We want a cordless single-channel electronic pipette for 0.2 to 10 µL, for lab staff who fill plates all day and end up with sore thumbs. Nothing the thumb does for a sample should take more than 4 N. That includes setting the volume and getting the tip off, and a firmly seated tip needs 15 N to shift. Volume goes in steps of 0.05 µL, accuracy to ISO 8655, and the last droplet must be blown out before the tip moves. It has to suit either hand and hang on a relaxed one. Keep it under 200 g and 290 mm long. I want 500 full cycles on a charge, at about 5 s of running each, and a full charge overnight (10 hours). The battery must come out without tools.

It has to take universal 10 µL tips: mouth 3.4 mm, rim 4.5 to 6 mm across, made for a cone that is 3.1 mm at the start of its taper and widens 0.07 mm per mm over 8 mm. People press it straight down into the rack with up to 15 N. It must also hang in our present charging stand, which feeds 8 V through two rails to a round 6 mm contact on each side of the pipette, and take our 8 V lead with its 3.5 x 1.3 mm plug. The outside gets wiped with 70% ethanol. Whatever meets sample vapour must unscrew by hand and survive 121 °C steam for 20 minutes.

Plan on 5,000 a year. We do assembly, calibration and some machining ourselves, and have the usual instrument-trade suppliers: sheet metal, castings, turned and ground parts, plastics and rubber moulding, springs, extrusions, plating, printing and electronics.

**Design reasoning**

## What a day at the bench asks

Three loads size the pipette: 15 N up the cone when a tip is fitted, 15 N down on the tip's rim to strip it, and 4 N at the thumb. One 0.05 µL step must be a movement that the drive can repeat. 

## One motor for the dose and the tip

| Choice | Taken | Alternative | Why it loses |
|---|---|---|---|
| Stripping the tip | The dosing motor runs on past blow-out | Thumb lever | 15 N plus 2.9 N of return spring, at 4 N, needs 4.5:1: 18 mm of thumb travel for 4 mm |
| | | Separate solenoid | 15 N x 4 mm is 60 mJ. The 4 g brake solenoid gives 1.6 N x 0.4 mm = 0.64 mJ; scaled up, that is over 350 g |
| Motor to screw | Side by side, geared 4.5:1 | Direct, in line | 2.9 N mm gives 7.4 N at a dry thread; the springs alone take 8.1 N |
| Battery | Behind the display | In line with it | Adds 32 mm: 292 mm long |
| Piston | 1.0 mm | 1.5 mm | A 0.01 mm error becomes 0.018 µL, 9% of the smallest dose, against 4% |
| Seal | Fixed O-ring, plain rod | Seal on the piston | It would have to follow a moulded bore that widens from 1.2 to 1.62 mm |

## Ten microlitres from a 1 mm rod

The rod's area is 0.785 mm², so 10 µL takes 12.73 mm. The slide can rise 13.5 mm. Below home, 2 mm blows out 1.6 µL, and the ejector is met only after 2.5 mm.

The O-ring has a 1 mm section and sits in a 2.75 mm gland. The gap to the rod is 0.88 mm, a squeeze of 12%. A spring and a PTFE retainer keep it seated.

## No lost motion at the nut

The screw is M3 x 0.5. A twelve-slot disc on the motor's rear shaft gives 48 counts a turn, so one count is 0.5 / 4.5 / 48 = 0.0023 mm, or 0.0018 µL. A step is 27.5 counts.

Play of 0.05 mm in the nut would lose 0.04 µL, nearly a step. A spring therefore pushes the slide toward the head with 2.4 to 5.3 N and keeps the nut on one flank. Stripping a tip loads the screw the same way, so its thrust always goes through the wheel's hub into the lower bearing.

The thread holds itself at rest. To end a stroke on the count, a spring presses a rubber pad on the wheel with 0.67 N, and a solenoid lifts it by 0.4 mm to run. A 2 mm guide pin stops the slide from turning.

## Force at the tip's rim

The motor's rated 2.9 N mm becomes 13 N mm at the screw. With dry friction of 0.2, each newton at the thread takes 0.39 N mm, which gives 33 N. The piston spring takes 5.2 N and the return spring 2.9 N, leaving 25 N before gear and seal friction; I estimate 20 N at the collar.

The slide's flange meets two prongs of the pusher and drives the collar down 4 mm. The collar's end starts 1.5 mm above a seated tip, so the tip moves 2.5 mm, and its wedged length is only about 0.6 mm.

## A handle that closes on the drive

Motor plate and frame form one drive unit. Ribs in both shells hold the frame's flange, which shares the tip-fitting load with the ring described below. Four screws close the head. At the lower end the handle is 25 mm across over a 19 mm barrel; the 3 mm left a side has no room for a 4.4 mm screw boss. A ring screws on the frame there and wedges over a cone formed by both shells.

The index finger lies under a hook on the back, so the pipette hangs on the hand. The thumb rests on a ledge below the start key, with an eject key on each side.

## Keys, battery and contacts

Select, enter and the volume rocker are one silicone mat with a closed 0.5 mm membrane, squeezed at its rim. Start and eject are hard keys on 2 N tactile switches.

The pack holds 4.8 V x 500 mAh = 8,640 J. At the full 3 W for 5 s, a cycle takes 15 J, so it lasts 576 cycles. Twice the pack would add 34 g and bring the mass to 208 g.

The pack is taped into its cover. A release button on each side carries the 6 mm charging contact as a brass ring, so one feature serves the stand and the latch.

## Materials and processes

At 5,000 a year, moulds pay for the shaped plastics; round precision pieces are turned or ground.

| Pieces | Material | Process and what it asks |
|---|---|---|
| Shells, battery cover | PC-ABS | Injection moulding; walls near 2 mm, draft, slides under the hook |
| Bezel, start and eject keys, encoder disc; window | ABS; PC | Injection moulding; cored out, hidden or trimmed gates |
| Frame, motor plate | PA6-GF30 | Injection moulding; split jaws for the frame's threads |
| Pinion; wheel, slide, pusher, release buttons | PA6; acetal | Injection moulding; the slide's threads are tapped |
| Ring, ejector collar; tip cone, holder | PP; PVDF | Injection moulding; unscrewing cores for internal threads, with dogs, notches or ribs against turning |
| Key mat | Silicone | Compression moulding |
| Lead screw | Stainless 304 | Headed, thread rolled, journal ground; run-out at the collar |
| Piston | Stainless 316 | Cut from wire, centreless ground |
| Piston hub, seal retainer, contact rings | PEEK, PTFE, brass | Turned; rings gilt |
| Contact springs | Stainless 301, full hard | Stamped, bent at four times the thickness, gilt |
| Coil springs; brake pad | Stainless 304; NBR | Coiled; die cut |
| Board | FR4 | Etched and reflowed |

Bought: motor, solenoid, two 683 bearings, guide pin, light gates, display and its strip, switches, pack and its connector, socket, O-rings, clip, screws and rivets.

## Order of assembly

1. Fit the solenoid with its pad, then the screw with its wheel and lower bearing, to the motor plate. Press on the upper bearing, and add clip and buffer. Add the motor with pinion and disc, the slide, its spring and the frame.
2. Lay display, mat, bezel, window and keys in the front shell. Add strip and board.
3. Seat the drive, plug in its harnesses, close the rear shell, and screw on the ring.
4. Screw in the piston. Add pusher, return spring, the loaded cone in its holder, and the collar.
5. Clip in the battery cover with its pack. Test for leaks and calibrate by weighing.

## Check against the brief

- 0.2 to 10 µL in 0.05 µL steps: met; 13.5 mm of stroke for 12.73 mm, 27.5 counts a step.
- ISO 8655: to be tested by weighing.
- Blow-out before the tip moves: met; it ends 0.5 mm before the slide meets the ejector.
- Thumb force: not yet met near the rocker's pivot, otherwise to be tested; the stiffest keys, on the mat, are estimated at 3.3 N when pressed over their switches, and would need more nearer their hinge. The switches lie 5.7 mm from it, and 3.3 x 5.7 / 4.7 = 4 N, so a press within 4.7 mm would take too much. The bezel therefore covers select and enter down to their switches: the thumb finds them only from 5.7 mm on, at 3.3 N or less, which leaves 0.7 N for the estimate. Below the bezel the keys run on as a low step, which keeps their hinge short. The rocker is still open: its switches lie 4 mm from its pivot, and 3.3 x 4 / 3.3 = 4 N, so a press within 3.3 mm of the pivot would take too much. Its hollow reaches less than 3 mm from the pivot, and must be widened, or the switches made lighter, before release.
- 15 N to strip a tip: to be tested; estimated 20 N with a dry thread.
- 15 N to fit a tip: met for a straight press; the smallest section, 8.1 mm² of cone at the tip's seat, carries 15 / 8.1 = 1.9 MPa, and PVDF yields at about 50 MPa. A crooked press is to be tested.
- Length and mass: met, 260 mm against 290 mm and 174 g against 200 g.
- Either hand: met; hook and keys are symmetrical. Hanging on a relaxed hand: to be tested.
- 500 cycles: to be tested; 576 by the working above.
- Overnight charge: to be tested; 500 mAh x 1.2 at about 90 mA takes 6.7 hours.
- Battery out without tools: met, by squeezing both buttons. It comes out with its cover, to whose contact springs it is soldered, so a spare is a cover with its pack.
- Stand: the contacts are 6 mm across as asked; how the pipette hangs on the rails is to be tested.
- Tips and plug: met for fit, on the given sizes: the cone is 3.1 mm and widens 0.07 mm per mm over 8 mm, and the socket is 3.5 x 1.3 mm. Stripping the smallest rims is to be tested: a 4.5 mm rim overlaps the collar's 4.0 mm bore by 0.25 mm all round when centred, and the collar can move about as far sideways before it touches the cone.
- Ethanol wipe: not yet met. The mat is closed, but the hard keys have open gaps of about 0.2 mm, through which liquid can creep to the switches. These need a membrane or must be sealed types; neither is in the model yet.
- Steam: to be tested. Collar, holder with cone, and piston unscrew in that order; the piston then needs fresh grease.

One more weak spot is the contact spring. At 7.9 N its root sees 7.9 x 12.2 / 0.111 = 870 MPa, so it is made of full-hard strip. That yields at about 965 MPa, 11% more; whether the leaf takes a set after many squeezes is to be tested.

design.py (build123d, millimetres) builds the pieces and their assembly, and ends with product, the parts list, where each made piece names the folder of its shop programs. Its other words: bodies: what moves as one, the first standing still; joins: how the copies of a body hold; joints: a tree, each at 0 in the pose drawn; stops: copies that meet at the end of a range; couples: gears, screws, belts and cables; followers: pushed along until they touch; springs: their two ends; order: each copy with the way it comes from, and how far; show: about six seconds of the product at work; stands: false if it is held, hung or bolted down; limbs: a latch, tab or flap that bends as part of its piece; yearly: how many are made in a year; spec: the ratings, loads, sizes and flows of such a product; harnesses: wires and cables with their ends, holds and runs, cut to length. Part 1 of 2:

FILE: design.py
"""Single-channel electronic pipette, 0.2 to 10 microlitres. Stations (_X) are measured from the top of the head toward the tip cone."""
import math
from functools import cache
from itertools import accumulate

from build123d import *


# Handle: station, half width, then depth and fullness of the front and of the back
FORM = [(-2, 17.3, 15, 4.5, 20, 3.2), (7, 18.7, 16.8, 4.5, 23, 3.2), (17, 19.1, 17.5, 4.5, 24, 3.2), (28, 18.8, 17.8, 4.4, 24, 3.2),
        (39, 18.2, 18, 4, 24, 3), (49, 17.5, 17.8, 3.3, 23.8, 2.9), (56.5, 17.1, 17, 2.9, 23.7, 2.8), (63, 16.8, 18.5, 2.7, 23.6, 2.7),
        (68, 16.5, 21.5, 2.4, 23.5, 2.7), (71.7, 16.3, 27, 2.2, 23.5, 2.6), (73.8, 16.2, 33.5, 2, 23.5, 2.6), (76, 16.1, 38, 1.9, 23.5, 2.6),
        (79.3, 16, 36.5, 1.9, 23.5, 2.6), (83.5, 15.8, 31, 2, 23.5, 2.5), (91, 15.4, 25, 2.1, 23.5, 2.5), (101, 14.9, 20.5, 2.2, 22.5, 2.4),
        (113, 14.2, 17, 2.2, 20.5, 2.3), (126, 13.4, 14.5, 2.1, 16.5, 2.1), (139, 12.5, 12.5, 2, 12.5, 2)]
HANDLE_X, WALL, SEAM, DRAFT = FORM[-1][0], 2, 0.2, 1.5
HEAD_R, HEAD_EDGE = 75, 4
SHUT_OFF, VESTIGE = 3, 0.6  # draft where a mould's halves close on each other, and room over a gate
NECK_X, NECK_D, NECK_SLOPE, RING_THREAD, RING_PITCH, SADDLE_X = 142, 21.7, 0.25, 19, 0.75, 107
# Finger hook: station, height, lean, thickness, width
HOOK = [(52, 14, 0, 8, 28), (52, 19, 0, 7.5, 27), (51.7, 24, 0, 5.6, 24.5), (51.4, 29, 2, 3.8, 23), (51.8, 34.5, 10, 3.4, 22.5), (53.5, 39.7, 29, 3.2, 22),
        (56.8, 43.6, 50, 3, 21), (60.8, 46, 64, 2.8, 19), (63.8, 47.2, 70, 2.5, 15.5), (65.6, 47.8, 72, 2, 10.5), (66.4, 48, 72, 1.2, 5.5)]
# Battery cover: its seam seen from the side, and the contacts on it
COVER_SEAM = [(4.5, 26), (6, 20.5), (11, 14.5), (19, 10), (27, 8.5), (36, 10), (43, 14), (46.1, 20), (46.7, 26)]
COVER_GAP, NOTCH_D, PINHOLE, PINHOLE_D = 0.04, 7.5, (39.7, 14.3), 1.5
CONTACT_X, CONTACT_H, CONTACT_D, STUD_D, CONTACT_END = 27, 8.5, 6, 5, 20.7
PACK_X, PACK_L, PACK_W, PACK_H, PACK_PINS = 27, 32, 21, 10, (3.75, 1.25, -1.25, -3.75)  # four cells with their links and wrap
RIB_T, TONGUE_Z, TONGUE_PLAY, CHEEK_Z = 1.4, 5, 0.1, 12.9
CRADLE, BULKHEAD = PACK_L / 2 + RIB_T / 2, PACK_L / 2 + 1.5 * RIB_T + 0.1
WAIST, WAIST_H, BULKHEAD_H = (2 * BULKHEAD + RIB_T - 0.1, 2 * (TONGUE_Z + TONGUE_PLAY) + RIB_T - 0.15), 14, 15.6  # of the tongues' way through the bulkheads
LATCH_Z, LATCH_H, LUG_Z, CATCH, BARB_W, LEAF_T, LEAF_W, LEAF_ROOT = 14.3, 3, 15.4, 0.8, 3.6, 0.3, 7.4, 14.8
LEAF_STEP, LEAF_BEND, LEAF_R, LEAF_FOOT, LEAF_TIP, LEAF_EYE = LATCH_Z - CHEEK_Z, 35, 1.2, 4, 5.4, STUD_D + 0.2
RIVET_D, RIVET_HOLE, RIVETS = 1.5, 1.6, [(-2.2, -1.9), (-2.2, 1.9)]  # in the leaf's foot
LEAF_HINGE, SQUEEZE, BUTTON_W, STUD_HEAD = LEAF_ROOT + 2.3, 8, 6.6, 5.6  # squeezed by so many degrees, the button lands on the pack
CONTACT_L, BUTTON_BACK = CONTACT_END - LATCH_Z - LEAF_T, LATCH_Z - PACK_W / 2 - (CONTACT_X + BUTTON_W / 2 - LEAF_HINGE) * math.tan(math.radians(SQUEEZE))
# Front: heights above the seam
BEZEL = [(3, 0), (3.4, 7), (4.6, 13), (7, 15.5), (13, 16.2), (22, 16.3), (31, 15.5), (39, 13.2), (46, 9.5), (51.3, 4.8), (53.5, 0)]
CROWN_X, CROWN_H, CROWN_R = 26, 20.8, (170, 45)
WINDOW_X, WINDOW_L, WINDOW_W, PANE_T = 20.2, 23, 25, 1.1
ROCKER_X, ROCKER, ROCKER_ARM = 43.8, (7, 3.7), 4
SIDE_KEY, SIDE_STEM = [(34.8, 3), (35, 12.3), (42, 9.8), (47.2, 6.1), (47.2, 5), (40.3, 4.8)], (39.5, 8)
START_X, START, EJECT_X, EJECT_Y, EJECT = 62, (6.3, 4.6), 53.3, 11.3, (6.6, 3.4)
DECK_H, DECK_T, DISPLAY_T, PLAY = 12.5, 1.5, 3.1, 0.2
MAT_X, MAT_T, MAT_WEB, MAT_RIM, MAT_PINCH, STEM_GAP = 32.4, 0.8, 0.5, 0.9, 0.15, 0.1
BOARD_H, BOARD_T, SWITCH_H, KEY_TRAVEL, KEY_PLAY, EAR_T, STEM_D, STRIP_PINCH = 4, 1, 1.9, 0.3, 0.3, 1, 3.6, 0.5
BOARD_TOP = BOARD_H + BOARD_T
KEY_H = BOARD_TOP + SWITCH_H
BOARD = [(5, 12), (8, 15.7), (40, 15.7), (52, 14.2), (69.5, 13)]
SHELL_SCREWS = [(x, y) for x in (17, 37) for y in (-13, 13)]
BOARD_SCREWS = [(66.3, -10), (66.3, 10)]
SEAT_H, BOSS_D, PILOT_D, CLEAR_D, STRIP_X = 2.5, 4.4, 1.8, 2.4, 9
SWITCHES = {"select": (SIDE_STEM[0], -SIDE_STEM[1]), "enter": SIDE_STEM, "up": (ROCKER_X - ROCKER_ARM, 0), "down": (ROCKER_X + ROCKER_ARM, 0),
            "start": (START_X, 0), "eject left": (EJECT_X, -EJECT_Y), "eject right": (EJECT_X, EJECT_Y)}
# Drive
MODULE, PINION_TEETH, WHEEL_TEETH, SHIFT, BACKLASH = 0.4, 12, 54, 0.3, 0.04
MOTOR_Y, MOTOR_D, MOTOR_L, MOTOR_BOSS, MOTOR_SCREW, SHAFT_D, SHAFT_FLAT = MODULE * (PINION_TEETH + WHEEL_TEETH) / 2, 15, 24, 6, 5, 1.5, 0.5
DISC_X, DISC_D, DISC_SLOTS, PINION_X, PINION_L = 55.4, 16, 12, 91.8, 3.6
PLATE_X, PLATE_T, BEARING_X, BEARING_SEAT, WHEEL_X, TEETH_X, TEETH_END, TRACK_R, COLLAR_X = 86, 2, 77, 7.06, 90, 91.2, 94.2, 11.1, 94
BRAKE_Y, SOLENOID_X, SOLENOID_D, SOLENOID_L, PLUNGER_D, PAD_D, PAD_T, BRAKE_LIFT, BRAKE_SETTING = -9.3, 83.5, 8, 12, 3, 4, 1, 0.4, 0.6
POSTS = [(11, -8.6), (11, 8.6), (-14, 0)]
FRAME_X, FLANGE_T, BARREL_R, FLOOR_X, FRAME_END, NOSE_X, NOSE_D, NOSE_PITCH = 96, 2.4, 10.05, 143, 145.5, 160, 10, 0.75
SCREW_X, SCREW_D, JOURNAL_D, LEAD, SCREW_END, SLIDE_TOP = 75, 3, 3.005, 0.5, 123.5, 96.2
KNURL_X, COLLAR_D, CLIP_GROOVE, RUN_OUT, NUT_MOUTH = 89, 4.8, (1.9, 0.55), 1, 1.6
SLIDE_L, SLIDE_D, SLIDE_FLANGE, NUT_L, GUIDE_Y, GUIDE_X, GUIDE_D, GUIDE_L = 33.5, 6.6, (2, 4.5), 7, -6.6, 96.5, 2, 35
FLAG_R, TUNNEL_R, TUNNEL_W, GATE_X, GATE_L, SOCKET_X, SOCKET = (4.8, 10.3), 12, 11.6, 118.7, 5, 101.4, (7, 6, 7)
ROOF_R, GATE_SEAT, ROOT_R = FLAG_R[1] + 0.5, (GATE_X - GATE_L / 2 - 0.05 - FRAME_X, GATE_X + GATE_L / 2 - FRAME_X), 0.7
RISE, FREE_RUN, EJECTION, OVERRUN = 13.5, 2.5, 4, 0.5  # 12.73 draws 10 microlitres; blow-out takes 2 of the free run; ejection ends short of the stop
SLIDE_X, DROP = SLIDE_TOP + RISE, FREE_RUN + EJECTION + OVERRUN
# Lower end
RING_X, RING_RIB, RING_END, RING_D = 139.3, (NECK_X + VESTIGE, 145.3), 154.5, (25, 23.6)
SLEEVE_X, SLEEVE_THREAD, SLEEVE_PITCH, SLEEVE_END, LENGTH = 147.3, 18, 1, 251.5, 260
PUSHER_R, SEAT_R = 9.6, 7.6  # the return spring's two flanges leave room for the vestiges of gates
BULB = [(10.5, 154.5), (10.2, 165.5), (9.5, 174), (7.8, 182), (5.4, 190.5)]
TIP_D, TIP_TAPER, TIP_L = 3.1, 0.07, 8
PILOT_L, PILOT_END = 2, 2.2
HUB_D, HUB_L, HUB_THREAD, HUB_GRIP, HUB_BORE = 5, 25, 5.5, 8, 0.95
PISTON_D, PISTON_L, PISTON_LEAD, PISTON_GROOVES, CYLINDER_D, CYLINDER_END, ORIFICE_D = 1, 88, 0.2, (2, 5), 1.2, 256, 0.6
SEAL_X, SEAL_BORE, SEAL_MOUTH, RETAINER_D, RETAINER_L = 232, 2.75, 3.4, 2.6, 5
HOLDER_X, SEAT_X, CONE_X, CONE_THREAD, CONE_PITCH, SHOULDER_X, SHOULDER_D = SLEEVE_X + EJECTION + 2 * OVERRUN, 164, 195.5, 6, 0.75, 205, 7.6
PRONG_R, PRONG, PRONG_X = 6.55, (4, 2.5), SLIDE_X + SLIDE_FLANGE[1] + FREE_RUN
HUB_X, SPIGOT_X, RETAINER_X, PLUNGER_END = SLIDE_X + SLIDE_L, CONE_X + 0.5, SEAL_X - 0.5 - RETAINER_L, WHEEL_X - PAD_T
# Wire, outside diameter, active coils, free length, fitted length
SPRINGS = {"return": (0.7, 14.8, 4, 28, SEAT_X - SLEEVE_X), "seal": (0.3, 2.6, 28, 40, RETAINER_X - CONE_X), "brake": (0.3, 4, 5, 7.3, PLUNGER_END - 0.6 - SOLENOID_X),
           "piston": (0.6, 8.6, 16, 60, FLOOR_X - SLIDE_X - SLIDE_FLANGE[1])}  # 2.4 N or more keeps the nut on one flank, and the screw on its bearing
AXIS_H = CONTACT_END + 0.5
UP, DOWN = (Align.CENTER, Align.CENTER, Align.MIN), (Align.CENTER, Align.CENTER, Align.MAX)
CUT, KEEP = Mode.SUBTRACT, Mode.INTERSECT


def level(z):
    return Plane.XY.offset(z)


def mirrored(half):
    """A whole outline from the points of its +y half."""
    return half + [(x, -y) for x, y in reversed(half) if y]


def turned(profile, start=0, mode=Mode.ADD):
    """Revolves (radius, station) points about z, with z = 0 at the station start."""
    with BuildSketch(Plane.XZ) as section:
        Polygon(*[(r, x - start) for r, x in profile], align=None)
    return revolve(section.sketch, Axis.Z, mode=mode)


def pins(places, d, z0, z1, taper=0, mode=Mode.ADD):
    """Round bosses or holes of diameter d at z0, which narrow by taper toward z1."""
    with BuildSketch(level(z0)) as circles:
        with Locations(*places):
            Circle(d / 2)
    return extrude(circles.sketch, abs(z1 - z0), dir=(0, 0, math.copysign(1, z1 - z0)), taper=taper, mode=mode)


def blocks(places, length, width, z0, z1, taper=0, mode=Mode.ADD):
    """Ribs or pockets of length x width at z0, which narrow by taper toward z1."""
    with BuildSketch(level(z0)) as rectangles:
        with Locations(*places):
            Rectangle(length, width)
    return extrude(rectangles.sketch, abs(z1 - z0), dir=(0, 0, math.copysign(1, z1 - z0)), taper=taper, mode=mode)


def oval(x, y, axes, grow, z0, z1, draft=1.2):
    """An elliptic prism with draft toward z1."""
    return Solid.make_loft([Wire(Edge.make_ellipse(axes[0] + g, axes[1] + g, Plane((x, y, z)))) for z, g in ((z0, grow), (z1, grow - math.radians(draft) * abs(z1 - z0)))])


def crown(top, radii, reach, inset=0):
    """All that lies under a dome at the place top, which is curved by two radii: along x and across."""
    poles = [[(u * reach[0], v * reach[1], -inset + sum((1 - 2 * abs(k)) * a * a / (2 * r) for k, a, r in zip((u, v), reach, radii))) for v in (-1, 0, 1)] for u in (-1, 0, 1)]
    return Solid.extrude(top * Face.make_bezier_surface(poles), Vector(0, 0, -30))


def arch(half, height, n, lean=0):
    """Points of half a superellipse: n = 2 is round, 4 nearly square."""
    rays = [(math.cos(k * math.pi / 12), math.sin(k * math.pi / 12)) for k in range(13)]
    unit = [(c / (r := (abs(c) ** n + abs(s) ** n) ** (1 / n)), s / r) for c, s in rays]
    return [((half - lean * height * s) * c, height * s) for c, s in unit]


@cache
def stations(side):
    """FORM eased into a smooth run of close rows: station, half width, depth, fullness."""
    rows = [(x, w, *(rest[:2] if side == "front" else rest[2:])) for x, w, *rest in FORM]
    for _ in range(4):
        mids = [tuple((p + q) / 2 for p, q in zip(a, b)) for a, b in zip(rows, rows[1:])]
        eased = [tuple((p + 6 * q + r) / 8 for p, q, r in zip(a, b, c)) for a, b, c in zip(rows, rows[1:], rows[2:])] + [rows[-1]]
        rows = [rows[0], *(row for pair in zip(mids, eased) for row in pair)]
    return rows


@cache
def half_body(side, inset=0):
    """The front or back half of the handle on z = 0. With an inset: the room inside, which reaches below the seam."""
    rows, base, lean, sections = stations(side), SEAM - inset / 2, math.tan(math.radians(DRAFT)), []
    for x, _, _, n in rows[::8]:
        w, h = (min(r[i] - math.sqrt(inset ** 2 - (r[0] - x) ** 2) for r in rows if abs(r[0] - x) <= inset) for i in (1, 2))
        points = [Vector(x, y, base + z) for y, z in arch(w, h - base, n, lean)]
        ends = [Vector(0, -lean, way) * (h - base) * math.pi / 12 for way in (1, -1)]
        sections.append(Wire([Edge.make_spline(points, ends, parameters=list(range(13)), scale=False), Edge.make_line(points[-1], points[0])]))
    with BuildPart() as body:
        add(Solid.make_loft(sections))
        with BuildSketch():
            with Locations((HEAD_R, 0)):
                Circle(HEAD_R - inset)
            split(bisect_by=Plane.XZ)
            split(bisect_by=Plane.YZ.offset(HANDLE_X - inset if inset else NECK_X), keep=Keep.BOTTOM)
        revolve(axis=Axis.X, mode=KEEP)
        fillet([e for e in body.edges() if e.bounding_box().max.X < 10 and e.bounding_box().max.Z > 10], HEAD_EDGE - inset)
    return body.part


def rim(outer, inner, end):
    """Strips between two insets from the seam's outline: along both sides, longer by end rows at either end, and across the head."""
    rows = [r for r in stations("front")[::16] if 8 < r[0] < 130]
    rows = [stations("front")[16 - end], *rows[1:], stations("front")[-7 + end]]
    with BuildSketch() as head:
        with Locations((HEAD_R, 0)):
            Circle(HEAD_R - outer)
            Circle(HEAD_R - inner, mode=CUT)
        Rectangle(20, 22 + end, mode=KEEP)
    with BuildSketch() as strips:
        with BuildLine():
            a, b = (Spline([(r[0], r[1] - inset) for r in rows]) for inset in (outer, inner))
            Line(a @ 0, b @ 0)
            Line(a @ 1, b @ 1)
        make_face()
        mirror(about=Plane.XZ)
        add(head.sketch)
    return strips.sketch


def loop(points, run):
    """A smooth closed curve, which passes the points at the parameters run."""
    way = (points[1] - points[-1]) / (run[1] + run[-1] - run[-2])
    return Wire(Edge.make_spline(points + points[:1], [way, way], parameters=run, scale=False))


def shield(grow, z0, z1, draft=1):
    """The bezel's outline as a prism from z0, which narrows toward z1 by the draft."""
    points = [Vector(p) for p in mirrored(BEZEL)]
    outward = [Vector(0, 0, 1).cross(points[(k + 1) % len(points)] - points[k - 1]).normalized() for k in range(len(points))]
    run = list(accumulate((b - a).length for a, b in zip(points, points[1:] + points[:1])))
    return Solid.make_loft([loop([p + n * g + (0, 0, z) for p, n in zip(points, outward)], [0, *run])
                            for z, g in ((z0, grow), (z1, grow - abs(z1 - z0) * math.radians(draft)))])


def cover_room(inset=0):
    """All that lies beyond the cover's seam."""
    with BuildPart() as room:
        with BuildSketch(Plane.XZ):
            with BuildLine():
                seam = Spline(COVER_SEAM)
                edge = Spline([seam @ (k / 24) + Vector(0, 0, 1).cross(seam % (k / 24)) * inset for k in range(25)], mode=Mode.REPLACE)
                Line(edge @ 0, edge @ 1)
            make_face()
        extrude(amount=25, both=True)
    return room.part


def neck_r(x):
    return NECK_D / 2 + NECK_SLOPE * (NECK_X - x)


def shell(side, room):
    """A half shell round its room. Ribs take the drive's flange; a saddle and the neck close on its barrel."""
    gap = 7.5 if side == "rear" else -1  # for the frame's tunnel and the wires
    with BuildPart() as ribbed:
        add(room)
        blocks([(x, y) for x in (FRAME_X - 0.7, FRAME_X + FLANGE_T + 0.7) for y in (-14, 14)], RIB_T, 6, 20, SEAM, taper=0.5, mode=CUT)
        blocks([(SADDLE_X, way * (gap + 8)) for way in (-1, 1)], RIB_T, 16, 20, SEAM, taper=0.5, mode=CUT)
    with BuildPart(Plane.YZ.offset(HANDLE_X)) as neck:  # the ring wedges on it
        Cone(neck_r(HANDLE_X), neck_r(NECK_X), NECK_X - HANDLE_X, align=UP)
        split(bisect_by=level(SEAM))
    with BuildPart() as part:
        add(half_body(side))
        add(neck.part)
        add(ribbed.part, mode=CUT)
        with Locations(Plane.YZ.offset(FRAME_X)):
            Cone(BARREL_R, RING_THREAD / 2, NECK_X - FRAME_X, align=UP, mode=CUT)
    return part.part


def key_ovals(*sizes):
    return [oval(x, y, axes, *sizes) for x, y, axes in ((START_X, 0, START), (EJECT_X, -EJECT_Y, EJECT), (EJECT_X, EJECT_Y, EJECT))]


def make_front_shell():
    with BuildPart() as room:  # deck, key sleeves and bosses
        add(half_body("front", WALL))
        add(shield(2, 20, DECK_H - DECK_T), mode=CUT)
        add(key_ovals(2.2, 30, KEY_H + EAR_T + KEY_PLAY, 2), mode=CUT)
        for places, top in ((SHELL_SCREWS, DECK_H), (BOARD_SCREWS, 20)):
            pins(places, BOSS_D, BOARD_TOP, top, taper=-1, mode=CUT)
            blocks([(x, math.copysign(abs(y) + 4, y)) for x, y in places], 1.5, 5, top, BOARD_TOP + 0.5, taper=0.8, mode=CUT)
        blocks([(STRIP_X, 0)], 4.8, 16.8, DECK_H, BOARD_TOP + 0.4, taper=0.5, mode=CUT)  # sleeve for the display's strip
    with BuildPart() as opening:  # under the mat's keys
        add(shield(-MAT_RIM - 0.05, 9, 14, 0))
        split(bisect_by=Plane.YZ.offset(MAT_X + RIB_T))
        pins(SHELL_SCREWS, BOSS_D + 0.8, 9, DECK_H - 0.6, mode=CUT)
    with BuildPart() as part:
        add(shell("front", room.part))
        extrude(rim(1.02, 1.96, 0).moved(Pos(0, 0, SEAM)), 1.8, dir=(0, 0, -1))  # lip
        add(shield(0.3, 22, DECK_H), mode=CUT)
        blocks([(BEZEL[0][0] + 0.75, 0)], 1.6, 3.2, DECK_H, DECK_H - VESTIGE, taper=DRAFT, mode=CUT)  # pocket under the bezel's gate
        add(opening.part, mode=CUT)
        blocks([(STRIP_X, 0)], 2.25, 14.25, DECK_H, BOARD_TOP, taper=-0.5, mode=CUT)
        add(key_ovals(PLAY, BOARD_TOP, 30), mode=CUT)
        pins(SHELL_SCREWS + BOARD_SCREWS, PILOT_D + 0.1, BOARD_TOP, DECK_H - 1.3, taper=0.8, mode=CUT)
    return part.part


def hook():
    sections = []
    for x, z, lean, thick, wide in HOOK:
        plane = Plane((x, 0, z), x_dir=(0, 1, 0), z_dir=Vector(0, 0, 1).rotate(Axis.Y, lean))
        outline = arch(wide / 2, thick * 0.4, 3.5)[:-1] + [(-u, -v) for u, v in arch(wide / 2, thick * 0.6, 2.3)[:-1]]
        sections.append(loop([plane.from_local_coords(p) for p in outline], list(range(25))))
    return Solid.make_loft(sections)


def screw_wells():
    """Room for the screwdriver over the rear shell's lugs."""
    with BuildPart() as wells:
        blocks([(x, math.copysign(12.6, y)) for x, y in SHELL_SCREWS], 4.8, 5.4, SEAT_H, 30, taper=-SHUT_OFF)
    return wells.part


def guide_mouth():
    """The flare that leads the cover's tongues into the bay's two bulkheads, and the room over the bulkheads' square tops."""
    with BuildPart() as mouth:
        blocks([(PACK_X, 0)], *WAIST, WAIST_H, BULKHEAD_H, taper=-35)
        blocks([(PACK_X, 0)], 50, 30, BULKHEAD_H, 27)
        blocks([(PACK_X, 0)], WAIST[0], 22.6, WAIST_H, 27, taper=-SHUT_OFF, mode=KEEP)
    return mouth.part


def make_rear_shell():
    with BuildPart() as room:  # bulkheads, socket boss, screw lugs and catches
        add(half_body("rear", WALL))
        blocks([(PACK_X - BULKHEAD, 0), (PACK_X + BULKHEAD, 0)], RIB_T, 40, 24, SEAM, taper=0.5, mode=CUT)
        pins([(SOCKET_X, 0)], 8.4, 24, TUNNEL_R + SOCKET[2] + 0.05, taper=1, mode=CUT)
        blocks([(x, math.copysign(15.5, y)) for x, y in SHELL_SCREWS], BOSS_D - 0.8, 5.4, 14, SEAM, taper=1, mode=CUT)
        with BuildSketch(Plane.YZ.offset(CONTACT_X)):
            Polygon((LUG_Z, LATCH_H), (18, LATCH_H), (18, LATCH_H + 2), (LUG_Z + 1.1, LATCH_H + 2), (LUG_Z, LATCH_H + 0.7), align=None)
            mirror(about=Plane.YZ)
        extrude(amount=BARB_W / 2 + 0.3, both=True, mode=CUT)
    with BuildPart() as part:
        add(shell("rear", room.part))
        add(hook() - half_body("rear", WALL / 2))
        pins(SHELL_SCREWS, BOSS_D + 0.2, SEAT_H, -BOARD_H, taper=1)
        extrude(rim(0.95, 2.6, 1), 1.7, dir=(0, 0, 1), mode=CUT)  # rebate
        blocks([(PACK_X, 0)], *WAIST, WAIST_H, 0, taper=-0.5, mode=CUT)  # the way of the cover's tongues
        add([cover_room(), screw_wells(), guide_mouth()], mode=CUT)
        add(cover_room(-0.35) - half_body("rear", WALL / 2), mode=CUT)
        blocks([(COVER_SEAM[-1][0], 0)], 2 * VESTIGE, 2.8, 22.7, 25, taper=-DRAFT, mode=CUT)  # pocket for the vestige of the cover's gate
        with BuildSketch(Plane.XZ):
            with Locations((CONTACT_X, CONTACT_H + 2)):
                SlotCenterToCenter(4, NOTCH_D, rotation=90)
        extrude(amount=25, both=True, mode=CUT)
        pins(SHELL_SCREWS, CLEAR_D + 0.15, -BOARD_H, SEAT_H, taper=0.8, mode=CUT)
        pins([(SOCKET_X, 0)], 5.6, 15, 26, mode=CUT)
    return part.part


def rivet_holes(way):
    """The holes in one cheek of the cover, from its inner face outward."""
    return [Solid.make_cylinder(RIVET_HOLE / 2, 2 * RIB_T, Plane((LEAF_ROOT + x, way * (CHEEK_Z - RIB_T - 0.1), CONTACT_H + h), z_dir=(0, way, 0))) for x, h in RIVETS]


def pinhole():
    return pins([PINHOLE], PINHOLE_D + 0.2, 24, 12, taper=1, mode=Mode.PRIVATE)


def make_battery_cover():
    sides = (-1, 1)
    with BuildPart() as room:  # ribs behind the pack, and a stop for the tip of each leaf
        add(half_body("rear", WALL))
        blocks([(PACK_X, -4), (PACK_X, 4)], 2 * CRADLE, 1.3, 26, PACK_H + PACK_W / 2, mode=CUT)
        blocks([(CONTACT_X + LEAF_TIP - RIB_T / 2, way * (LATCH_Z + LEAF_T + 1.45)) for way in sides], RIB_T, 3, 18, CONTACT_H + 0.8, taper=0.5, mode=CUT)
    with BuildPart() as cradle:  # end walls, their tongues, and the cheeks that carry the leaves
        blocks([(PACK_X + way * CRADLE, 0) for way in sides], RIB_T, 2 * CHEEK_Z - 0.2, 24, 0.5, taper=0.5)
        blocks([(PACK_X + way * (CRADLE + RIB_T - 0.3), y) for way in sides for y in (-TONGUE_Z, TONGUE_Z)], 2, RIB_T, 24, 0.5, taper=0.5)
        blocks([(LEAF_ROOT - 2.6, way * (CHEEK_Z - RIB_T / 2)) for way in sides], 5, RIB_T + 0.25, 24, CONTACT_H - LEAF_W / 2, taper=0.5)
        add(half_body("rear", WALL / 2), mode=KEEP)
        add(rivet_holes(-1) + rivet_holes(1), mode=CUT)
    with BuildPart() as part:
        add(half_body("rear"))
        add(cover_room(COVER_GAP), mode=KEEP)
        add(room.part, mode=CUT)
        add(cradle.part)
        for way in sides:  # a guard beside each contact
            add(Solid.make_loft([Wire(Edge.make_ellipse(a, b, Plane((CONTACT_X, way * y, CONTACT_H + h)))) for a, b, y, h in ((3.2, 2.2, 18.2, 2.5), (1.8, 1.3, 17.2, 5.7))]))
        with BuildSketch(Plane.XZ):
            with Locations((CONTACT_X, CONTACT_H - 2)):
                SlotCenterToCenter(4, NOTCH_D, rotation=90)
        extrude(amount=25, both=True, mode=CUT)
        add(pinhole(), mode=CUT)
    return part.part


def panel(inset=0):
    return crown(Pos(CROWN_X, 0, CROWN_H), CROWN_R, (35, 20), inset)


def pane(grow):
    with BuildSketch() as outline:
        with Locations((WINDOW_X, 0)):
            RectangleRounded(WINDOW_L + 2 * grow, WINDOW_W + 2 * grow, 1.5 + grow)
    return extrude(outline.sketch, 30, mode=Mode.PRIVATE)


def mat_keys(grow=0):
    """The outlines of rocker, select and enter. When grown: their openings in the bezel, which covers select and enter down to their switches."""
    with BuildSketch() as keys:
        with BuildLine():
            Line(SIDE_KEY[:2])
            ThreePointArc(SIDE_KEY[1:4])
            Line(SIDE_KEY[3:5])
            ThreePointArc(*SIDE_KEY[4:], SIDE_KEY[0])
        make_face()
        fillet(keys.vertices(), 0.4)
        if grow:
            offset(amount=grow)
            split(bisect_by=Plane.YZ.offset(SIDE_STEM[0] - grow))
        mirror(about=Plane.XZ)
        with Locations((ROCKER_X, 0)):
            Ellipse(ROCKER[0] + grow, ROCKER[1] + grow)
    return keys.sketch


def mat_room():
    """What the key mat's rim, once squeezed, takes from the foot of the bezel."""
    return Solid.make_box(30, 40, 1 + MAT_T - MAT_PINCH, Plane((MAT_X - 0.1, -20, DECK_H - 1)))


def make_bezel():
    with BuildPart() as ribs:  # one clamps the display on its strip, one closes the rim of the mat
        blocks([(STRIP_X - 0.2, 0)], 1.2, 22, 21, DECK_H + DISPLAY_T, taper=0.5)
        blocks([(MAT_X + RIB_T / 2, 0)], RIB_T - 0.1, 34, 21, DECK_H, taper=0.5)
        add(shield(-0.5, DECK_H, 22) & panel(1), mode=KEEP)
    with BuildPart() as room:
        add(shield(-1, DECK_H - 1, 22) & panel(2.1))
        fillet(room.faces().sort_by(Axis.Z)[-1].edges(), 0.6)
    with BuildPart() as part:
        add(shield(0.05, DECK_H, 22))
        add(panel(), mode=KEEP)
        fillet(part.faces().sort_by(Axis.Z)[-1].outer_wire().edges(), 1.6)
        add(room.part, mode=CUT)
        add(ribs.part)
        add([pane(0.1) - panel(PANE_T), pane(-0.8) - Solid.make_box(60, 60, 16.2, Plane((0, -30, 0))), mat_room()], mode=CUT)
        extrude(mat_keys(PLAY), 30, dir=(0, 0, 1), mode=CUT)
    return part.part


def make_window():
    with BuildPart() as part:
        add(pane(0))
        add(panel(), mode=KEEP)
        add(panel(PANE_T), mode=CUT)
    return part.part


def make_key_mat():
    with BuildPart() as well:
        add(shield(-MAT_RIM, DECK_H + MAT_WEB, 14, 0))
        split(bisect_by=Plane.YZ.offset(MAT_X + RIB_T))
    with BuildPart() as sheet:  # one closed membrane, whose rim seals between deck and bezel
        add(shield(-0.05, DECK_H, DECK_H + MAT_T, 0))
        split(bisect_by=Plane.YZ.offset(MAT_X))
        add(well.part, mode=CUT)
    with BuildPart() as part:
        extrude(mat_keys().moved(Pos(0, 0, DECK_H)), 12, dir=(0, 0, 1))
        add(panel(-0.9), mode=KEEP)
        fillet([e for f in part.faces().sort_by(Axis.Z)[-3:] for e in f.edges()], 0.4)
        with Locations((ROCKER_X, 0, CROWN_H + 3.2)):
            Cylinder(4, 10, rotation=(90, 0, 0), mode=CUT)
        blocks([(SIDE_STEM[0] - 4, -8), (SIDE_STEM[0] - 4, 8)], 8, 10, CROWN_H - 4.6, 25, mode=CUT)  # select and enter step down under the bezel
        add(sheet.part)
        pins(list(SWITCHES.values())[:4], STEM_D, DECK_H, KEY_H + STEM_GAP)  # stems and the rocker's pivot
        pins([(ROCKER_X, 0)], 2, DECK_H, BOARD_TOP)
    return part.part


def key(axes, top, tilt, radii, edge):
    """A hollow oval key with two ears and a stem; z = 0 lies on its switch."""
    place = Pos(0, 0, top - KEY_H) * Rot(*tilt, 0)
    with BuildPart() as part:
        add(oval(0, 0, axes, 0, 0, 22))
        add(crown(place, radii, (10, 6)), mode=KEEP)
        fillet(part.faces().sort_by(Axis.Z)[-1].edges(), edge)
        blocks([(0, 0)], 2 * axes[0] + 2.4, 2.6, 0, EAR_T)
        add(oval(0, 0, axes, -1.1, -1, 22) & crown(place, radii, (10, 6), 1.2), mode=CUT)
        add(pins([(0, 0)], 2.3, 20, 0, taper=0.5, mode=Mode.PRIVATE) & crown(place, radii, (10, 6), 0.6))
    return part.part


def make_start_key():
    return key(START, 21.6, (0, -20), (15, 6), 0.9)


def make_eject_key():
    return key(EJECT, 16.3, (-24, 0), (90, 10), 0.5)


def make_release_button():
    """z = 0 lies on the contact spring; the barb points to -y. The head is staked over the contact ring."""
    reach, lug, top = CONTACT_H - LATCH_H + PLAY, LUG_Z - LATCH_Z, CONTACT_END + 0.5 - LATCH_Z
    with BuildPart() as part:
        blocks([(0, -0.3)], BUTTON_W, BUTTON_W + 0.6, -BUTTON_BACK, 0)  # plate and barb
        with BuildSketch(Plane.YZ):
            Polygon((-3.9, -BUTTON_BACK), (-3.9, lug - 0.1), (-reach, lug - 0.1), (-reach, lug + CATCH), (-reach - 0.4, lug + CATCH), (-reach - 2.9, lug - 0.4), (-reach - 2.9, -BUTTON_BACK), align=None)
        extrude(amount=BARB_W / 2, both=True)
        Cylinder(STUD_D / 2 - 0.05, top, align=UP)
        pins([(0, 0)], STUD_HEAD, CONTACT_END - LATCH_Z, top)
        fillet(part.edges().sort_by(Axis.Z)[-1], 0.3)
        pins([(0, 0)], 2.6, -BUTTON_BACK, top - 1.3, taper=0.8, mode=CUT)
    return part.part


def make_contact_ring():
    return tube(CONTACT_D, STUD_D, CONTACT_L)


def make_contact_spring():
    """A Z-shaped leaf: its foot lies on z = 0 and the slope begins at x = 0."""
    run = LEAF_STEP / math.tan(math.radians(LEAF_BEND))
    eye, t = CONTACT_X - LEAF_ROOT, LEAF_T
    lap = t * math.tan(math.radians(LEAF_BEND / 2))
    with BuildPart() as part:
        with BuildSketch(Plane.XZ) as side:
            Polygon((-LEAF_FOOT, 0), (0, 0), (run, LEAF_STEP), (eye + LEAF_TIP, LEAF_STEP), (eye + LEAF_TIP, LEAF_STEP + t), (run - lap, LEAF_STEP + t), (-lap, t), (-LEAF_FOOT, t), align=None)
            for x, r in ((0, LEAF_R + t), (-lap, LEAF_R), (run, LEAF_R), (run - lap, LEAF_R + t)):
                fillet(min(side.vertices(), key=lambda v: abs(v.X - x)), r)
        extrude(amount=LEAF_W / 2, both=True)
        pins(RIVETS, RIVET_HOLE, 0, t, mode=CUT)
        pins([(eye, 0)], LEAF_EYE, 0, 10, mode=CUT)
    return part.part


def make_board():
    with BuildPart() as part:
        with BuildSketch():
            Polygon(*mirrored(BOARD)[::-1], align=None)
            with Locations(*SHELL_SCREWS, *BOARD_SCREWS):
                Circle(CLEAR_D / 2, mode=CUT)
        extrude(amount=BOARD_T)
    return part.part


def gear(teeth, shift):
    """An involute outline, with a tooth on +x."""
    pitch, pressure = MODULE * teeth / 2, math.radians(20)
    base, root, tip = pitch * math.cos(pressure), pitch + (shift - 1.25) * MODULE, pitch + (shift + 1) * MODULE
    involute = lambda r: math.tan(a := math.acos(min(base / r, 1))) - a
    half = lambda r: math.degrees((MODULE * (math.pi / 2 + 2 * shift * math.tan(pressure)) - BACKLASH) / (2 * pitch) + involute(pitch) - involute(r))
    flank = [root + (tip - root) * k / 4 for k in range(5)]
    with BuildSketch() as outline:
        with BuildLine():
            for turn in (360 * k / teeth for k in range(teeth)):
                rising, falling = (Spline([Vector(r, 0).rotate(Axis.Z, turn + way * half(r)) for r in flank]) for way in (-1, 1))
                RadiusArc(rising @ 1, falling @ 1, -tip)
                RadiusArc(falling @ 0, (rising @ 0).rotate(Axis.Z, 360 / teeth), -root)
        make_face()
    return outline.sketch


def flatted(d, z0, z1, mode=Mode.ADD):
    """The motor's shaft with its flat, or a seat for it."""
    with BuildSketch(level(z0)) as seat:
        Circle(d / 2)
        split(bisect_by=Plane.YZ.offset(SHAFT_FLAT), keep=Keep.BOTTOM)
    extrude(seat.sketch, z1 - z0, dir=(0, 0, 1), mode=mode)


def make_pinion():
    with BuildPart() as part:
        extrude(gear(PINION_TEETH, SHIFT), PINION_L, dir=(0, 0, 1))
        flatted(SHAFT_D + 0.04, 0, 4, CUT)
    return part.part


def make_wheel():
    """The plain flange is the brake's track; the gate on its rim clears the plate's posts. The teeth end short of the shells' ribs and of the pinion's gate."""
    with BuildPart() as part:
        extrude(gear(WHEEL_TEETH, -SHIFT).moved(Pos(0, 0, TEETH_X - WHEEL_X) * Rot(0, 0, 180 / WHEEL_TEETH)), TEETH_END - TEETH_X, dir=(0, 0, 1))
        turned([(0, PLATE_X + PLATE_T), (2.15, PLATE_X + PLATE_T), (2.9, WHEEL_X), (TRACK_R, WHEEL_X), (TRACK_R, TEETH_X), (0, TEETH_X)], WHEEL_X)
        turned([(3, TEETH_X + 0.3), (8.6, TEETH_X + 0.3), (8.7, TEETH_END), (0, TEETH_END), (0, COLLAR_X), (2.9, COLLAR_X)], WHEEL_X, CUT)
        Hole(SCREW_D / 2)
    return part.part


def make_encoder_disc():
    with BuildPart() as part:
        with BuildSketch():
            Circle(DISC_D / 2)
            with PolarLocations(DISC_D / 2, DISC_SLOTS, 180 / DISC_SLOTS):
                Rectangle(4.6, 1.7, mode=CUT)
        extrude(amount=1.2)
        pins([(0, 0)], 4, 0, 4, taper=1)
        flatted(SHAFT_D + 0.04, 0, 4, CUT)
    return part.part


def make_motor_plate():
    """x points to the back of the handle; z = 0 is the motor's face. The motor slides into an open seat with its pinion on.
    The solenoid is bonded at a feeler gauge under its pad, and the upper bearing where it is pressed flush with the clip's groove: their seats are deeper than they."""
    boss, seat, solenoid = BEARING_X - PLATE_X, BEARING_SEAT / 2, SOLENOID_X + BRAKE_SETTING - PLATE_X
    with BuildPart() as part:
        with BuildSketch() as plate:
            Polygon(*mirrored([(16.3, 6.9), (14, 7.8), (13.2, 10.9), (4, 10.9), (-16.4, 3.2)]), align=None)
            fillet(plate.vertices(), 1.5)
            with Locations((MOTOR_Y + 3, 0)):
                SlotCenterToCenter(6, MOTOR_BOSS + 0.05, mode=CUT)
        extrude(amount=PLATE_T, dir=(0, 0, 1))
        pins([(0, 0)], 9.8, 0, boss, taper=1)
        pins([(BRAKE_Y, 0)], SOLENOID_D + 2.6, 0, SOLENOID_X - PLATE_X - 4, taper=1)
        pins(POSTS, BOSS_D + 0.15, PLATE_T, FRAME_X - PLATE_X, taper=0.5)
        pins(POSTS, PILOT_D + 0.1, FRAME_X - PLATE_X, PLATE_T, taper=0.5, mode=CUT)
        turned([(0, boss), (seat, boss), (seat, boss + 3.2), (3, boss + 3.2), (2.9, PLATE_T - 3), (seat, PLATE_T - 3), (seat, PLATE_T), (0, PLATE_T)], mode=CUT)
        pins([(BRAKE_Y, 0)], SOLENOID_D + 0.06, solenoid, boss, mode=CUT)
        pins([(BRAKE_Y, 0)], PAD_D + 0.6, PLATE_T, solenoid, taper=1, mode=CUT)
        pins([(MOTOR_Y, -MOTOR_SCREW), (MOTOR_Y, MOTOR_SCREW)], 1.8, 0, PLATE_T, mode=CUT)
    return part.part


def frame_ways():
    """The flag's way (a tunnel as wide as the home gate, then a slit), and the prongs' slots in the floor."""
    with BuildPart() as ways:
        blocks([(ROOF_R - 3, 0)], 6, 8.4, 0, GATE_SEAT[1], taper=0.5)
        blocks([(FLAG_R[1] - 3, 0)], 6, 3, GATE_SEAT[1], GATE_X + DROP + 0.4 - FRAME_X, taper=SHUT_OFF)
        blocks([(0, -PRONG_R), (0, PRONG_R)], PRONG[0] + 0.4, PRONG[1] + 0.3, FLOOR_X - FRAME_X, FRAME_END - FRAME_X)
    return ways.part


def make_frame():
    """x points to the back of the handle; z = 0 is the top of the flange. The socket stands on the tunnel's roof; the home gate sits in a window at its end."""
    floor, stop, guide = FLOOR_X - FRAME_X, HUB_X + DROP, SLIDE_X + DROP + SLIDE_FLANGE[1] + 0.5 - FRAME_X
    with BuildPart() as part:
        with BuildSketch() as flange:
            Polygon(*mirrored([(18.5, 4), (13.8, 5.4), (13.4, 10.6), (5, 12.4), (-3, 12.6), (-10, 9.5), (-16.6, 2.6)]), align=None)
            fillet(flange.vertices(), 1.5)
        extrude(amount=FLANGE_T, dir=(0, 0, 1))
        turned([(0, FRAME_X), (BARREL_R, FRAME_X), (RING_THREAD / 2, NECK_X), (RING_THREAD / 2, FRAME_END), (NOSE_D / 2, FRAME_END), (NOSE_D / 2, NOSE_X), (0, NOSE_X)], FRAME_X)
        blocks([(TUNNEL_R - 2.25, 0)], 4.5, TUNNEL_W, FLANGE_T, GATE_SEAT[1], taper=0.5)
        root = part.faces().filter_by(Plane.XY).sort_by(Axis.Z)[1].inner_wires()[0]
        fillet(root.edges().sort_by(Axis.X)[:-1], ROOT_R)  # all round but for the socket's seat
        blocks([(TUNNEL_R, 0)], 4, 8, *GATE_SEAT, mode=CUT)
        blocks([(TUNNEL_R + 0.75, way * (SOCKET[0] / 2 + 0.75)) for way in (-1, 1)], 2.5, RIB_T, FLANGE_T, FLANGE_T + SOCKET[1], taper=0.5)
        turned([(0, FRAME_X), (8.6, FRAME_X), (8.1, FLOOR_X), (3.6, FLOOR_X), (3.5, stop), (HUB_D / 2 + 0.25, stop), (HUB_D / 2 + 0.15, NOSE_X), (0, NOSE_X)], FRAME_X, CUT)
        pins([(GUIDE_Y, 0)], 4.2, floor, guide, taper=0.5)
        blocks([(GUIDE_Y - 1.2, 0)], 2, 3.4, floor, guide, taper=0.5)
        pins([(GUIDE_Y, 0)], GUIDE_D - 0.02, guide, GUIDE_X + GUIDE_L - FRAME_X, mode=CUT)
        add(frame_ways(), mode=CUT)
        pins(POSTS, CLEAR_D, 0, FLANGE_T, mode=CUT)
    return part.part


def make_lead_screw():
    """Runs in PTFE grease. The run-out under the collar holds the buffer."""
    with BuildPart() as part:
        turned([(0, SCREW_X), (JOURNAL_D / 2, SCREW_X), (JOURNAL_D / 2, KNURL_X), (SCREW_D / 2 + 0.05, KNURL_X), (SCREW_D / 2 + 0.05, COLLAR_X), (COLLAR_D / 2, COLLAR_X),
                (COLLAR_D / 2, SLIDE_TOP - RUN_OUT), (SCREW_D / 2, SLIDE_TOP - RUN_OUT), (SCREW_D / 2, SCREW_END), (0, SCREW_END)], SCREW_X)
        add(Pos(0, 0, SLIDE_TOP - RUN_OUT - SCREW_X) * tube(COLLAR_D, SCREW_D - 0.65 * LEAD, RUN_OUT), mode=CUT)
        add(Pos(0, 0, BEARING_X - CLIP_GROOVE[1] - SCREW_X) * tube(COLLAR_D, *CLIP_GROOVE), mode=CUT)
    return part.part


def make_slide():
    """Nut, flange with a fork for the guide pin, and the flag for the home gate."""
    top, under = SLIDE_FLANGE
    with BuildPart() as part:
        turned([(0, 0), (SLIDE_D / 2, 0), (SLIDE_D / 2 + 0.1, top), (7.8, top), (7.8, under), (SLIDE_D / 2 + 0.1, under), (SLIDE_D / 2 - 0.2, SLIDE_L), (0, SLIDE_L)])
        blocks([(sum(FLAG_R) / 2, 0)], FLAG_R[1] - FLAG_R[0], 1.2, top, GATE_X - SLIDE_X, taper=0.5)
        blocks([(GUIDE_Y - 1, 0)], 4.8, GUIDE_D + 0.2, top, under, mode=CUT)
        turned([(0, 0), (1.6, 0), (1.6, NUT_MOUTH), (SCREW_D / 2, NUT_MOUTH), (SCREW_D / 2, NUT_L), (1.65, NUT_L), (1.65, SLIDE_L - HUB_THREAD - 0.5), (2, SLIDE_L - HUB_THREAD - 0.5), (2, SLIDE_L), (0, SLIDE_L)], mode=CUT)
    return part.part


def make_piston_hub():
    with BuildPart() as part:
        turned([(0, -HUB_THREAD), (1.5, -HUB_THREAD), (2, 0.5 - HUB_THREAD), (2, -1.5), (1.5, -1.5), (1.5, 0), (HUB_D / 2, 0), (HUB_D / 2, HUB_L - 0.4), (HUB_D / 2 - 0.4, HUB_L), (0, HUB_L)])
        turned([(0, HUB_L - HUB_GRIP - 0.3), (HUB_BORE / 2, HUB_L - HUB_GRIP), (HUB_BORE / 2, HUB_L), (0, HUB_L)], mode=CUT)
    return part.part


def piston_profile():
    """The hub's plastic settles into two grooves, and so keeps its hold in steam."""
    r = PISTON_D / 2
    grooves = [point for z in PISTON_GROOVES for point in ((r, z), (r - 0.1, z), (r - 0.1, z + 1), (r, z + 1))]
    return [(r - 0.1, 0), (r, 0.5), *grooves, (r, PISTON_L - 3 * PISTON_LEAD), (r - PISTON_LEAD, PISTON_L)]


def make_piston():
    with BuildPart() as part:
        turned([(0, 0), *piston_profile(), (0, PISTON_L)])
    return part.part


def make_ring():
    with BuildPart() as part:
        turned([(neck_r(RING_X), RING_X), (RING_D[0] / 2, RING_X), (RING_D[1] / 2, RING_END), (10.9, RING_END), (10.8, RING_RIB[1]), (RING_THREAD / 2, RING_RIB[1]),
                (RING_THREAD / 2, RING_RIB[0]), (neck_r(RING_RIB[0]), RING_RIB[0])], RING_X)
        fillet(part.edges().filter_by(GeomType.CIRCLE).filter_by(lambda e: e.radius > 11.7), 0.4)
        blocks([(-10.7, 0), (10.7, 0)], 0.9, 3, RING_RIB[1] - RING_X, SLEEVE_X - 0.6 - RING_X, taper=1)  # dogs hold it while its core unscrews
    return part.part


def make_pusher():
    back = PRONG_R + PRONG[1] / 2 - 0.05
    with BuildPart() as part:
        blocks([(0, -PRONG_R), (0, PRONG_R)], *PRONG, 0, PRONG_X - FRAME_END, taper=0.5)
        turned([(0, PRONG_X), (back - 0.26, PRONG_X), (back, FRAME_END), (0, FRAME_END)], FRAME_END, KEEP)  # the prongs' backs follow the frame's bore
        turned([(NOSE_D / 2 + 0.15, FRAME_END), (PUSHER_R, FRAME_END), (PUSHER_R, SLEEVE_X), (SLEEVE_THREAD / 2, SLEEVE_X), (SLEEVE_THREAD / 2, SLEEVE_X + 6), (7.75, SLEEVE_X + 6),
                (7.65, SLEEVE_X), (NOSE_D / 2 + 0.15, SLEEVE_X)], FRAME_END)
    return part.part


def sleeve_bore():
    """Behind the thread it is narrower than the thread's crests, so that the core can leave."""
    r = SLEEVE_THREAD / 2
    return [(r, SLEEVE_X), (r, SLEEVE_X + 6.5), (r - 0.6, SLEEVE_X + 7), (r - 0.75, BULB[1][1]), (7.7, BULB[2][1]), (6.4, BULB[3][1]), (4.55, BULB[4][1]), (2, SLEEVE_END)]


def sleeve_notches():
    """Dogs of the mould hold the collar here while its core unscrews."""
    return blocks([(-10.7, 0), (10.7, 0)], 2, 3, 0, 1, taper=3, mode=Mode.PRIVATE)


def make_ejector_collar():
    bore = [(r, x - SLEEVE_X) for r, x in sleeve_bore()]
    bulb = [(r, x - SLEEVE_X) for r, x in BULB]
    with BuildPart() as part:
        with BuildSketch(Plane.XZ) as wall:
            with BuildLine():
                Polyline(bore[2], bore[1], bore[0], (bulb[0][0] + 0.08, 0), bulb[0])
                Spline(bulb, tangents=[(-0.02, 1), (-0.3, 1)])
                Polyline(bulb[-1], (2.8, bore[-1][1]), bore[-1], bore[-2])
                Spline(bore[2:-1], tangents=[(-0.012, 1), (-0.23, 1)])
            make_face()
            fillet(wall.vertices().group_by(Axis.Y)[-1].sort_by(Axis.X)[-1], 0.4)
        revolve(axis=Axis.Z)
        add(sleeve_notches(), mode=CUT)
    return part.part


def make_cone_holder():
    """Its ribs are for the fingers, and hold it in the mould while the cores unscrew."""
    under = SEAT_X + 1.8
    with BuildPart() as part:
        turned([(NOSE_D / 2, HOLDER_X), (6.2, HOLDER_X), (6.35, SEAT_X), (SEAT_R, SEAT_X), (SEAT_R, under), (5, under), (SHOULDER_D / 2, SHOULDER_X), (CONE_THREAD / 2, SHOULDER_X),
                (CONE_THREAD / 2, CONE_X), (0.75, CONE_X), (0.75, CONE_X - 1.2), (2.2, CONE_X - 3), (3.2, SEAT_X), (4, NOSE_X), (NOSE_D / 2, NOSE_X)], HOLDER_X)
        with BuildSketch(level(under - HOLDER_X)):
            with PolarLocations(5.3, 6):
                Rectangle(2.2, RIB_T)
        extrude(amount=12, taper=0.5)
    return part.part


def make_tip_cone():
    seat, flat = LENGTH - PILOT_L, SHOULDER_D / 2 - 0.5
    bore = [(ORIFICE_D / 2, LENGTH), (ORIFICE_D / 2, seat), (CYLINDER_D / 2, CYLINDER_END), (CYLINDER_D / 2 + 0.21, SEAL_X + 0.8), (SEAL_BORE / 2, SEAL_X + 0.4), (SEAL_MOUTH / 2, SPIGOT_X)]
    with BuildPart() as part:
        turned([(CONE_THREAD / 2, SPIGOT_X), (CONE_THREAD / 2, SHOULDER_X), (SHOULDER_D / 2, SHOULDER_X), ((TIP_D + TIP_TAPER * TIP_L) / 2, seat - TIP_L),
                (TIP_D / 2, seat), (PILOT_END / 2 + 0.05, seat + 0.3), (PILOT_END / 2, LENGTH), *bore], SPIGOT_X)
        blocks([(0, -flat - 1), (0, flat + 1)], 8, 2, SHOULDER_X - SPIGOT_X, SEAL_X - SPIGOT_X, taper=-0.5, mode=CUT)  # flats to turn it by
    return part.part


def make_seal_retainer():
    return tube(RETAINER_D, CYLINDER_D, RETAINER_L)


def make_brake_pad():
    return tube(PAD_D, 0, PAD_T)


def make_spring(name):
    wire, outer, _, _, fitted = SPRINGS[name]
    return tube(outer, outer - 2 * wire, fitted)


def tube(d, bore, length):
    with BuildPart() as part:
        Cylinder(d / 2, length, align=UP)
        if bore:
            Hole(bore / 2)
    return part.part

# Bought parts
def make_screw(d, length, head, high, point):
    with BuildPart() as part:
        turned([(0, -length), (point[0] / 2, -length), (d / 2, point[1] - length), (d / 2, 0), (head / 2, 0), (head / 2, high * 0.55), (head / 3, high), (0, high)])
        blocks([(0, 0)], head / 2, 0.4, high / 3, high, mode=CUT)
        blocks([(0, 0)], 0.4, head / 2, high / 3, high, mode=CUT)
    return part.part


def make_rivet(grip):
    with BuildPart() as part:
        turned([(0, 0.9), (0.7, 0.7), (1.3, 0), (RIVET_D / 2, 0), (RIVET_D / 2, -grip), (1.3, -grip), (0.7, -grip - 0.7), (0, -grip - 0.9)])
    return part.part


def make_clip():
    with BuildPart() as part:
        add(tube(4.5, 1.9, 0.5))
        blocks([(2, 0)], 4, 1.6, 0, 0.5, mode=CUT)
    return part.part


def make_bearing_outer():
    with BuildPart() as part:
        turned([(2.85, 0), (3.5, 0), (3.5, 3), (2.85, 3), (2.85, 2.7), (2.2, 2.7), (2.2, 0.3), (2.85, 0.3)])
    return part.part


def make_motor():
    with BuildPart() as part:
        Cylinder(MOTOR_D / 2, MOTOR_L, align=DOWN)
        Cylinder(MOTOR_BOSS / 2, 1, align=UP)
        Hole(SHAFT_D / 2 + 0.03)
        pins([(0, -MOTOR_SCREW), (0, MOTOR_SCREW)], 1.6, 0, -3, mode=CUT)
        blocks([(-2, -5.4), (2, -5.4)], 1.2, 0.4, -MOTOR_L, -MOTOR_L - 1.8)
    return part.part


def make_motor_shaft():
    with BuildPart() as part:
        pins([(0, 0)], SHAFT_D, -MOTOR_L - 1.5, 4)
        flatted(SHAFT_D, DISC_X - PLATE_X, PINION_X + PINION_L - PLATE_X)
    return part.part


def make_solenoid():
    with BuildPart() as part:
        Cylinder(SOLENOID_D / 2, SOLENOID_L, align=DOWN)
        pins([(0, 0)], PLUNGER_D + 0.06, 0, -7 - BRAKE_LIFT, mode=CUT)
    return part.part


def make_solenoid_plunger():
    with BuildPart() as part:
        turned([(0, SOLENOID_X - 7), (PLUNGER_D / 2, SOLENOID_X - 7), (PLUNGER_D / 2, PLUNGER_END - 0.6), (PAD_D / 2, PLUNGER_END - 0.6), (PAD_D / 2, PLUNGER_END), (0, PLUNGER_END)], SOLENOID_X)
    return part.part


def make_light_gate(length, high, gap, base, foot):
    with BuildPart() as part:
        Box(length, GATE_L, high, align=UP)
        Box(base, GATE_L, foot, align=UP)
        blocks([(0, 0)], gap, GATE_L, foot, high, mode=CUT)
    return part.part


def make_socket():
    with BuildPart() as part:
        Box(*SOCKET, align=UP)
        pins([(0, 0)], 5.4, 0, 9.8)
        pins([(0, 0)], 3.7, 9.8, 2, mode=CUT)
        pins([(0, 0)], 1.3, 2, 8.8)
    return part.part


def make_switch():
    with BuildPart() as part:
        Box(4.2, 2.8, 1.4, align=UP)
        pins([(0, 0)], 1.86, 0.4, SWITCH_H, mode=CUT)
    return part.part


def make_pack():
    edge = CONTACT_H - LEAF_W / 2 - PACK_H
    with BuildPart() as part:
        Box(PACK_L, PACK_W, PACK_W)
        fillet(part.edges().filter_by(Axis.X), 5)
        blocks([(LEAF_ROOT - 2.1 - PACK_X, way * (CHEEK_Z + LEAF_T - 2)) for way in (-1, 1)], 3, 4, edge - 0.2, edge)  # solder tabs
    return part.part


def make_pack_connector():
    with BuildPart() as part:
        Box(4, 10, 2.2, align=UP)
        pins([(0, y) for y in PACK_PINS], 1.2, 0, BOARD_H + PACK_H - PACK_W / 2)
    return part.part


def slab(length, width, high):
    with BuildPart() as part:
        Box(length, width, high, align=UP)
    return part.part


def along(x, y=0, z=0):
    """The place of a piece whose own z runs toward the tip, and its own x to the back."""
    return Pos(x, y, z + AXIS_H) * Location(Plane.YZ)


FRONT, BACK = Pos(0, 0, AXIS_H) * Rot(90, 0, 0), Pos(0, 0, AXIS_H) * Rot(-90, 0, 0)

if __name__ == "__main__":
    button, contact, leaf, eject = make_release_button(), make_contact_ring(), make_contact_spring(), make_eject_key()
    switch, plunger, inner, outer = make_switch(), tube(1.8, 0, SWITCH_H - 0.4 - KEY_TRAVEL), tube(4.3, 3, 3), make_bearing_outer()
    long, medium, short = (make_screw(2.2, length, 4.2, 1.8, (0.4, 1.8)) for length in (13, 9.5, 6.5))
    small, rivet = make_screw(1.6, 4, 3.2, 1.3, (1.2, 0.2)), make_rivet(RIB_T + LEAF_T)
    sides, bearings = (-1, 1), (BEARING_X, PLATE_X + PLATE_T - 3)
    assembly = Compound(children=[
        FRONT * make_front_shell(),  # Front shell-1
        BACK * make_rear_shell(),  # Rear shell-1
        BACK * make_battery_cover(),  # Battery cover-1
        FRONT * make_bezel(),  # Bezel-1
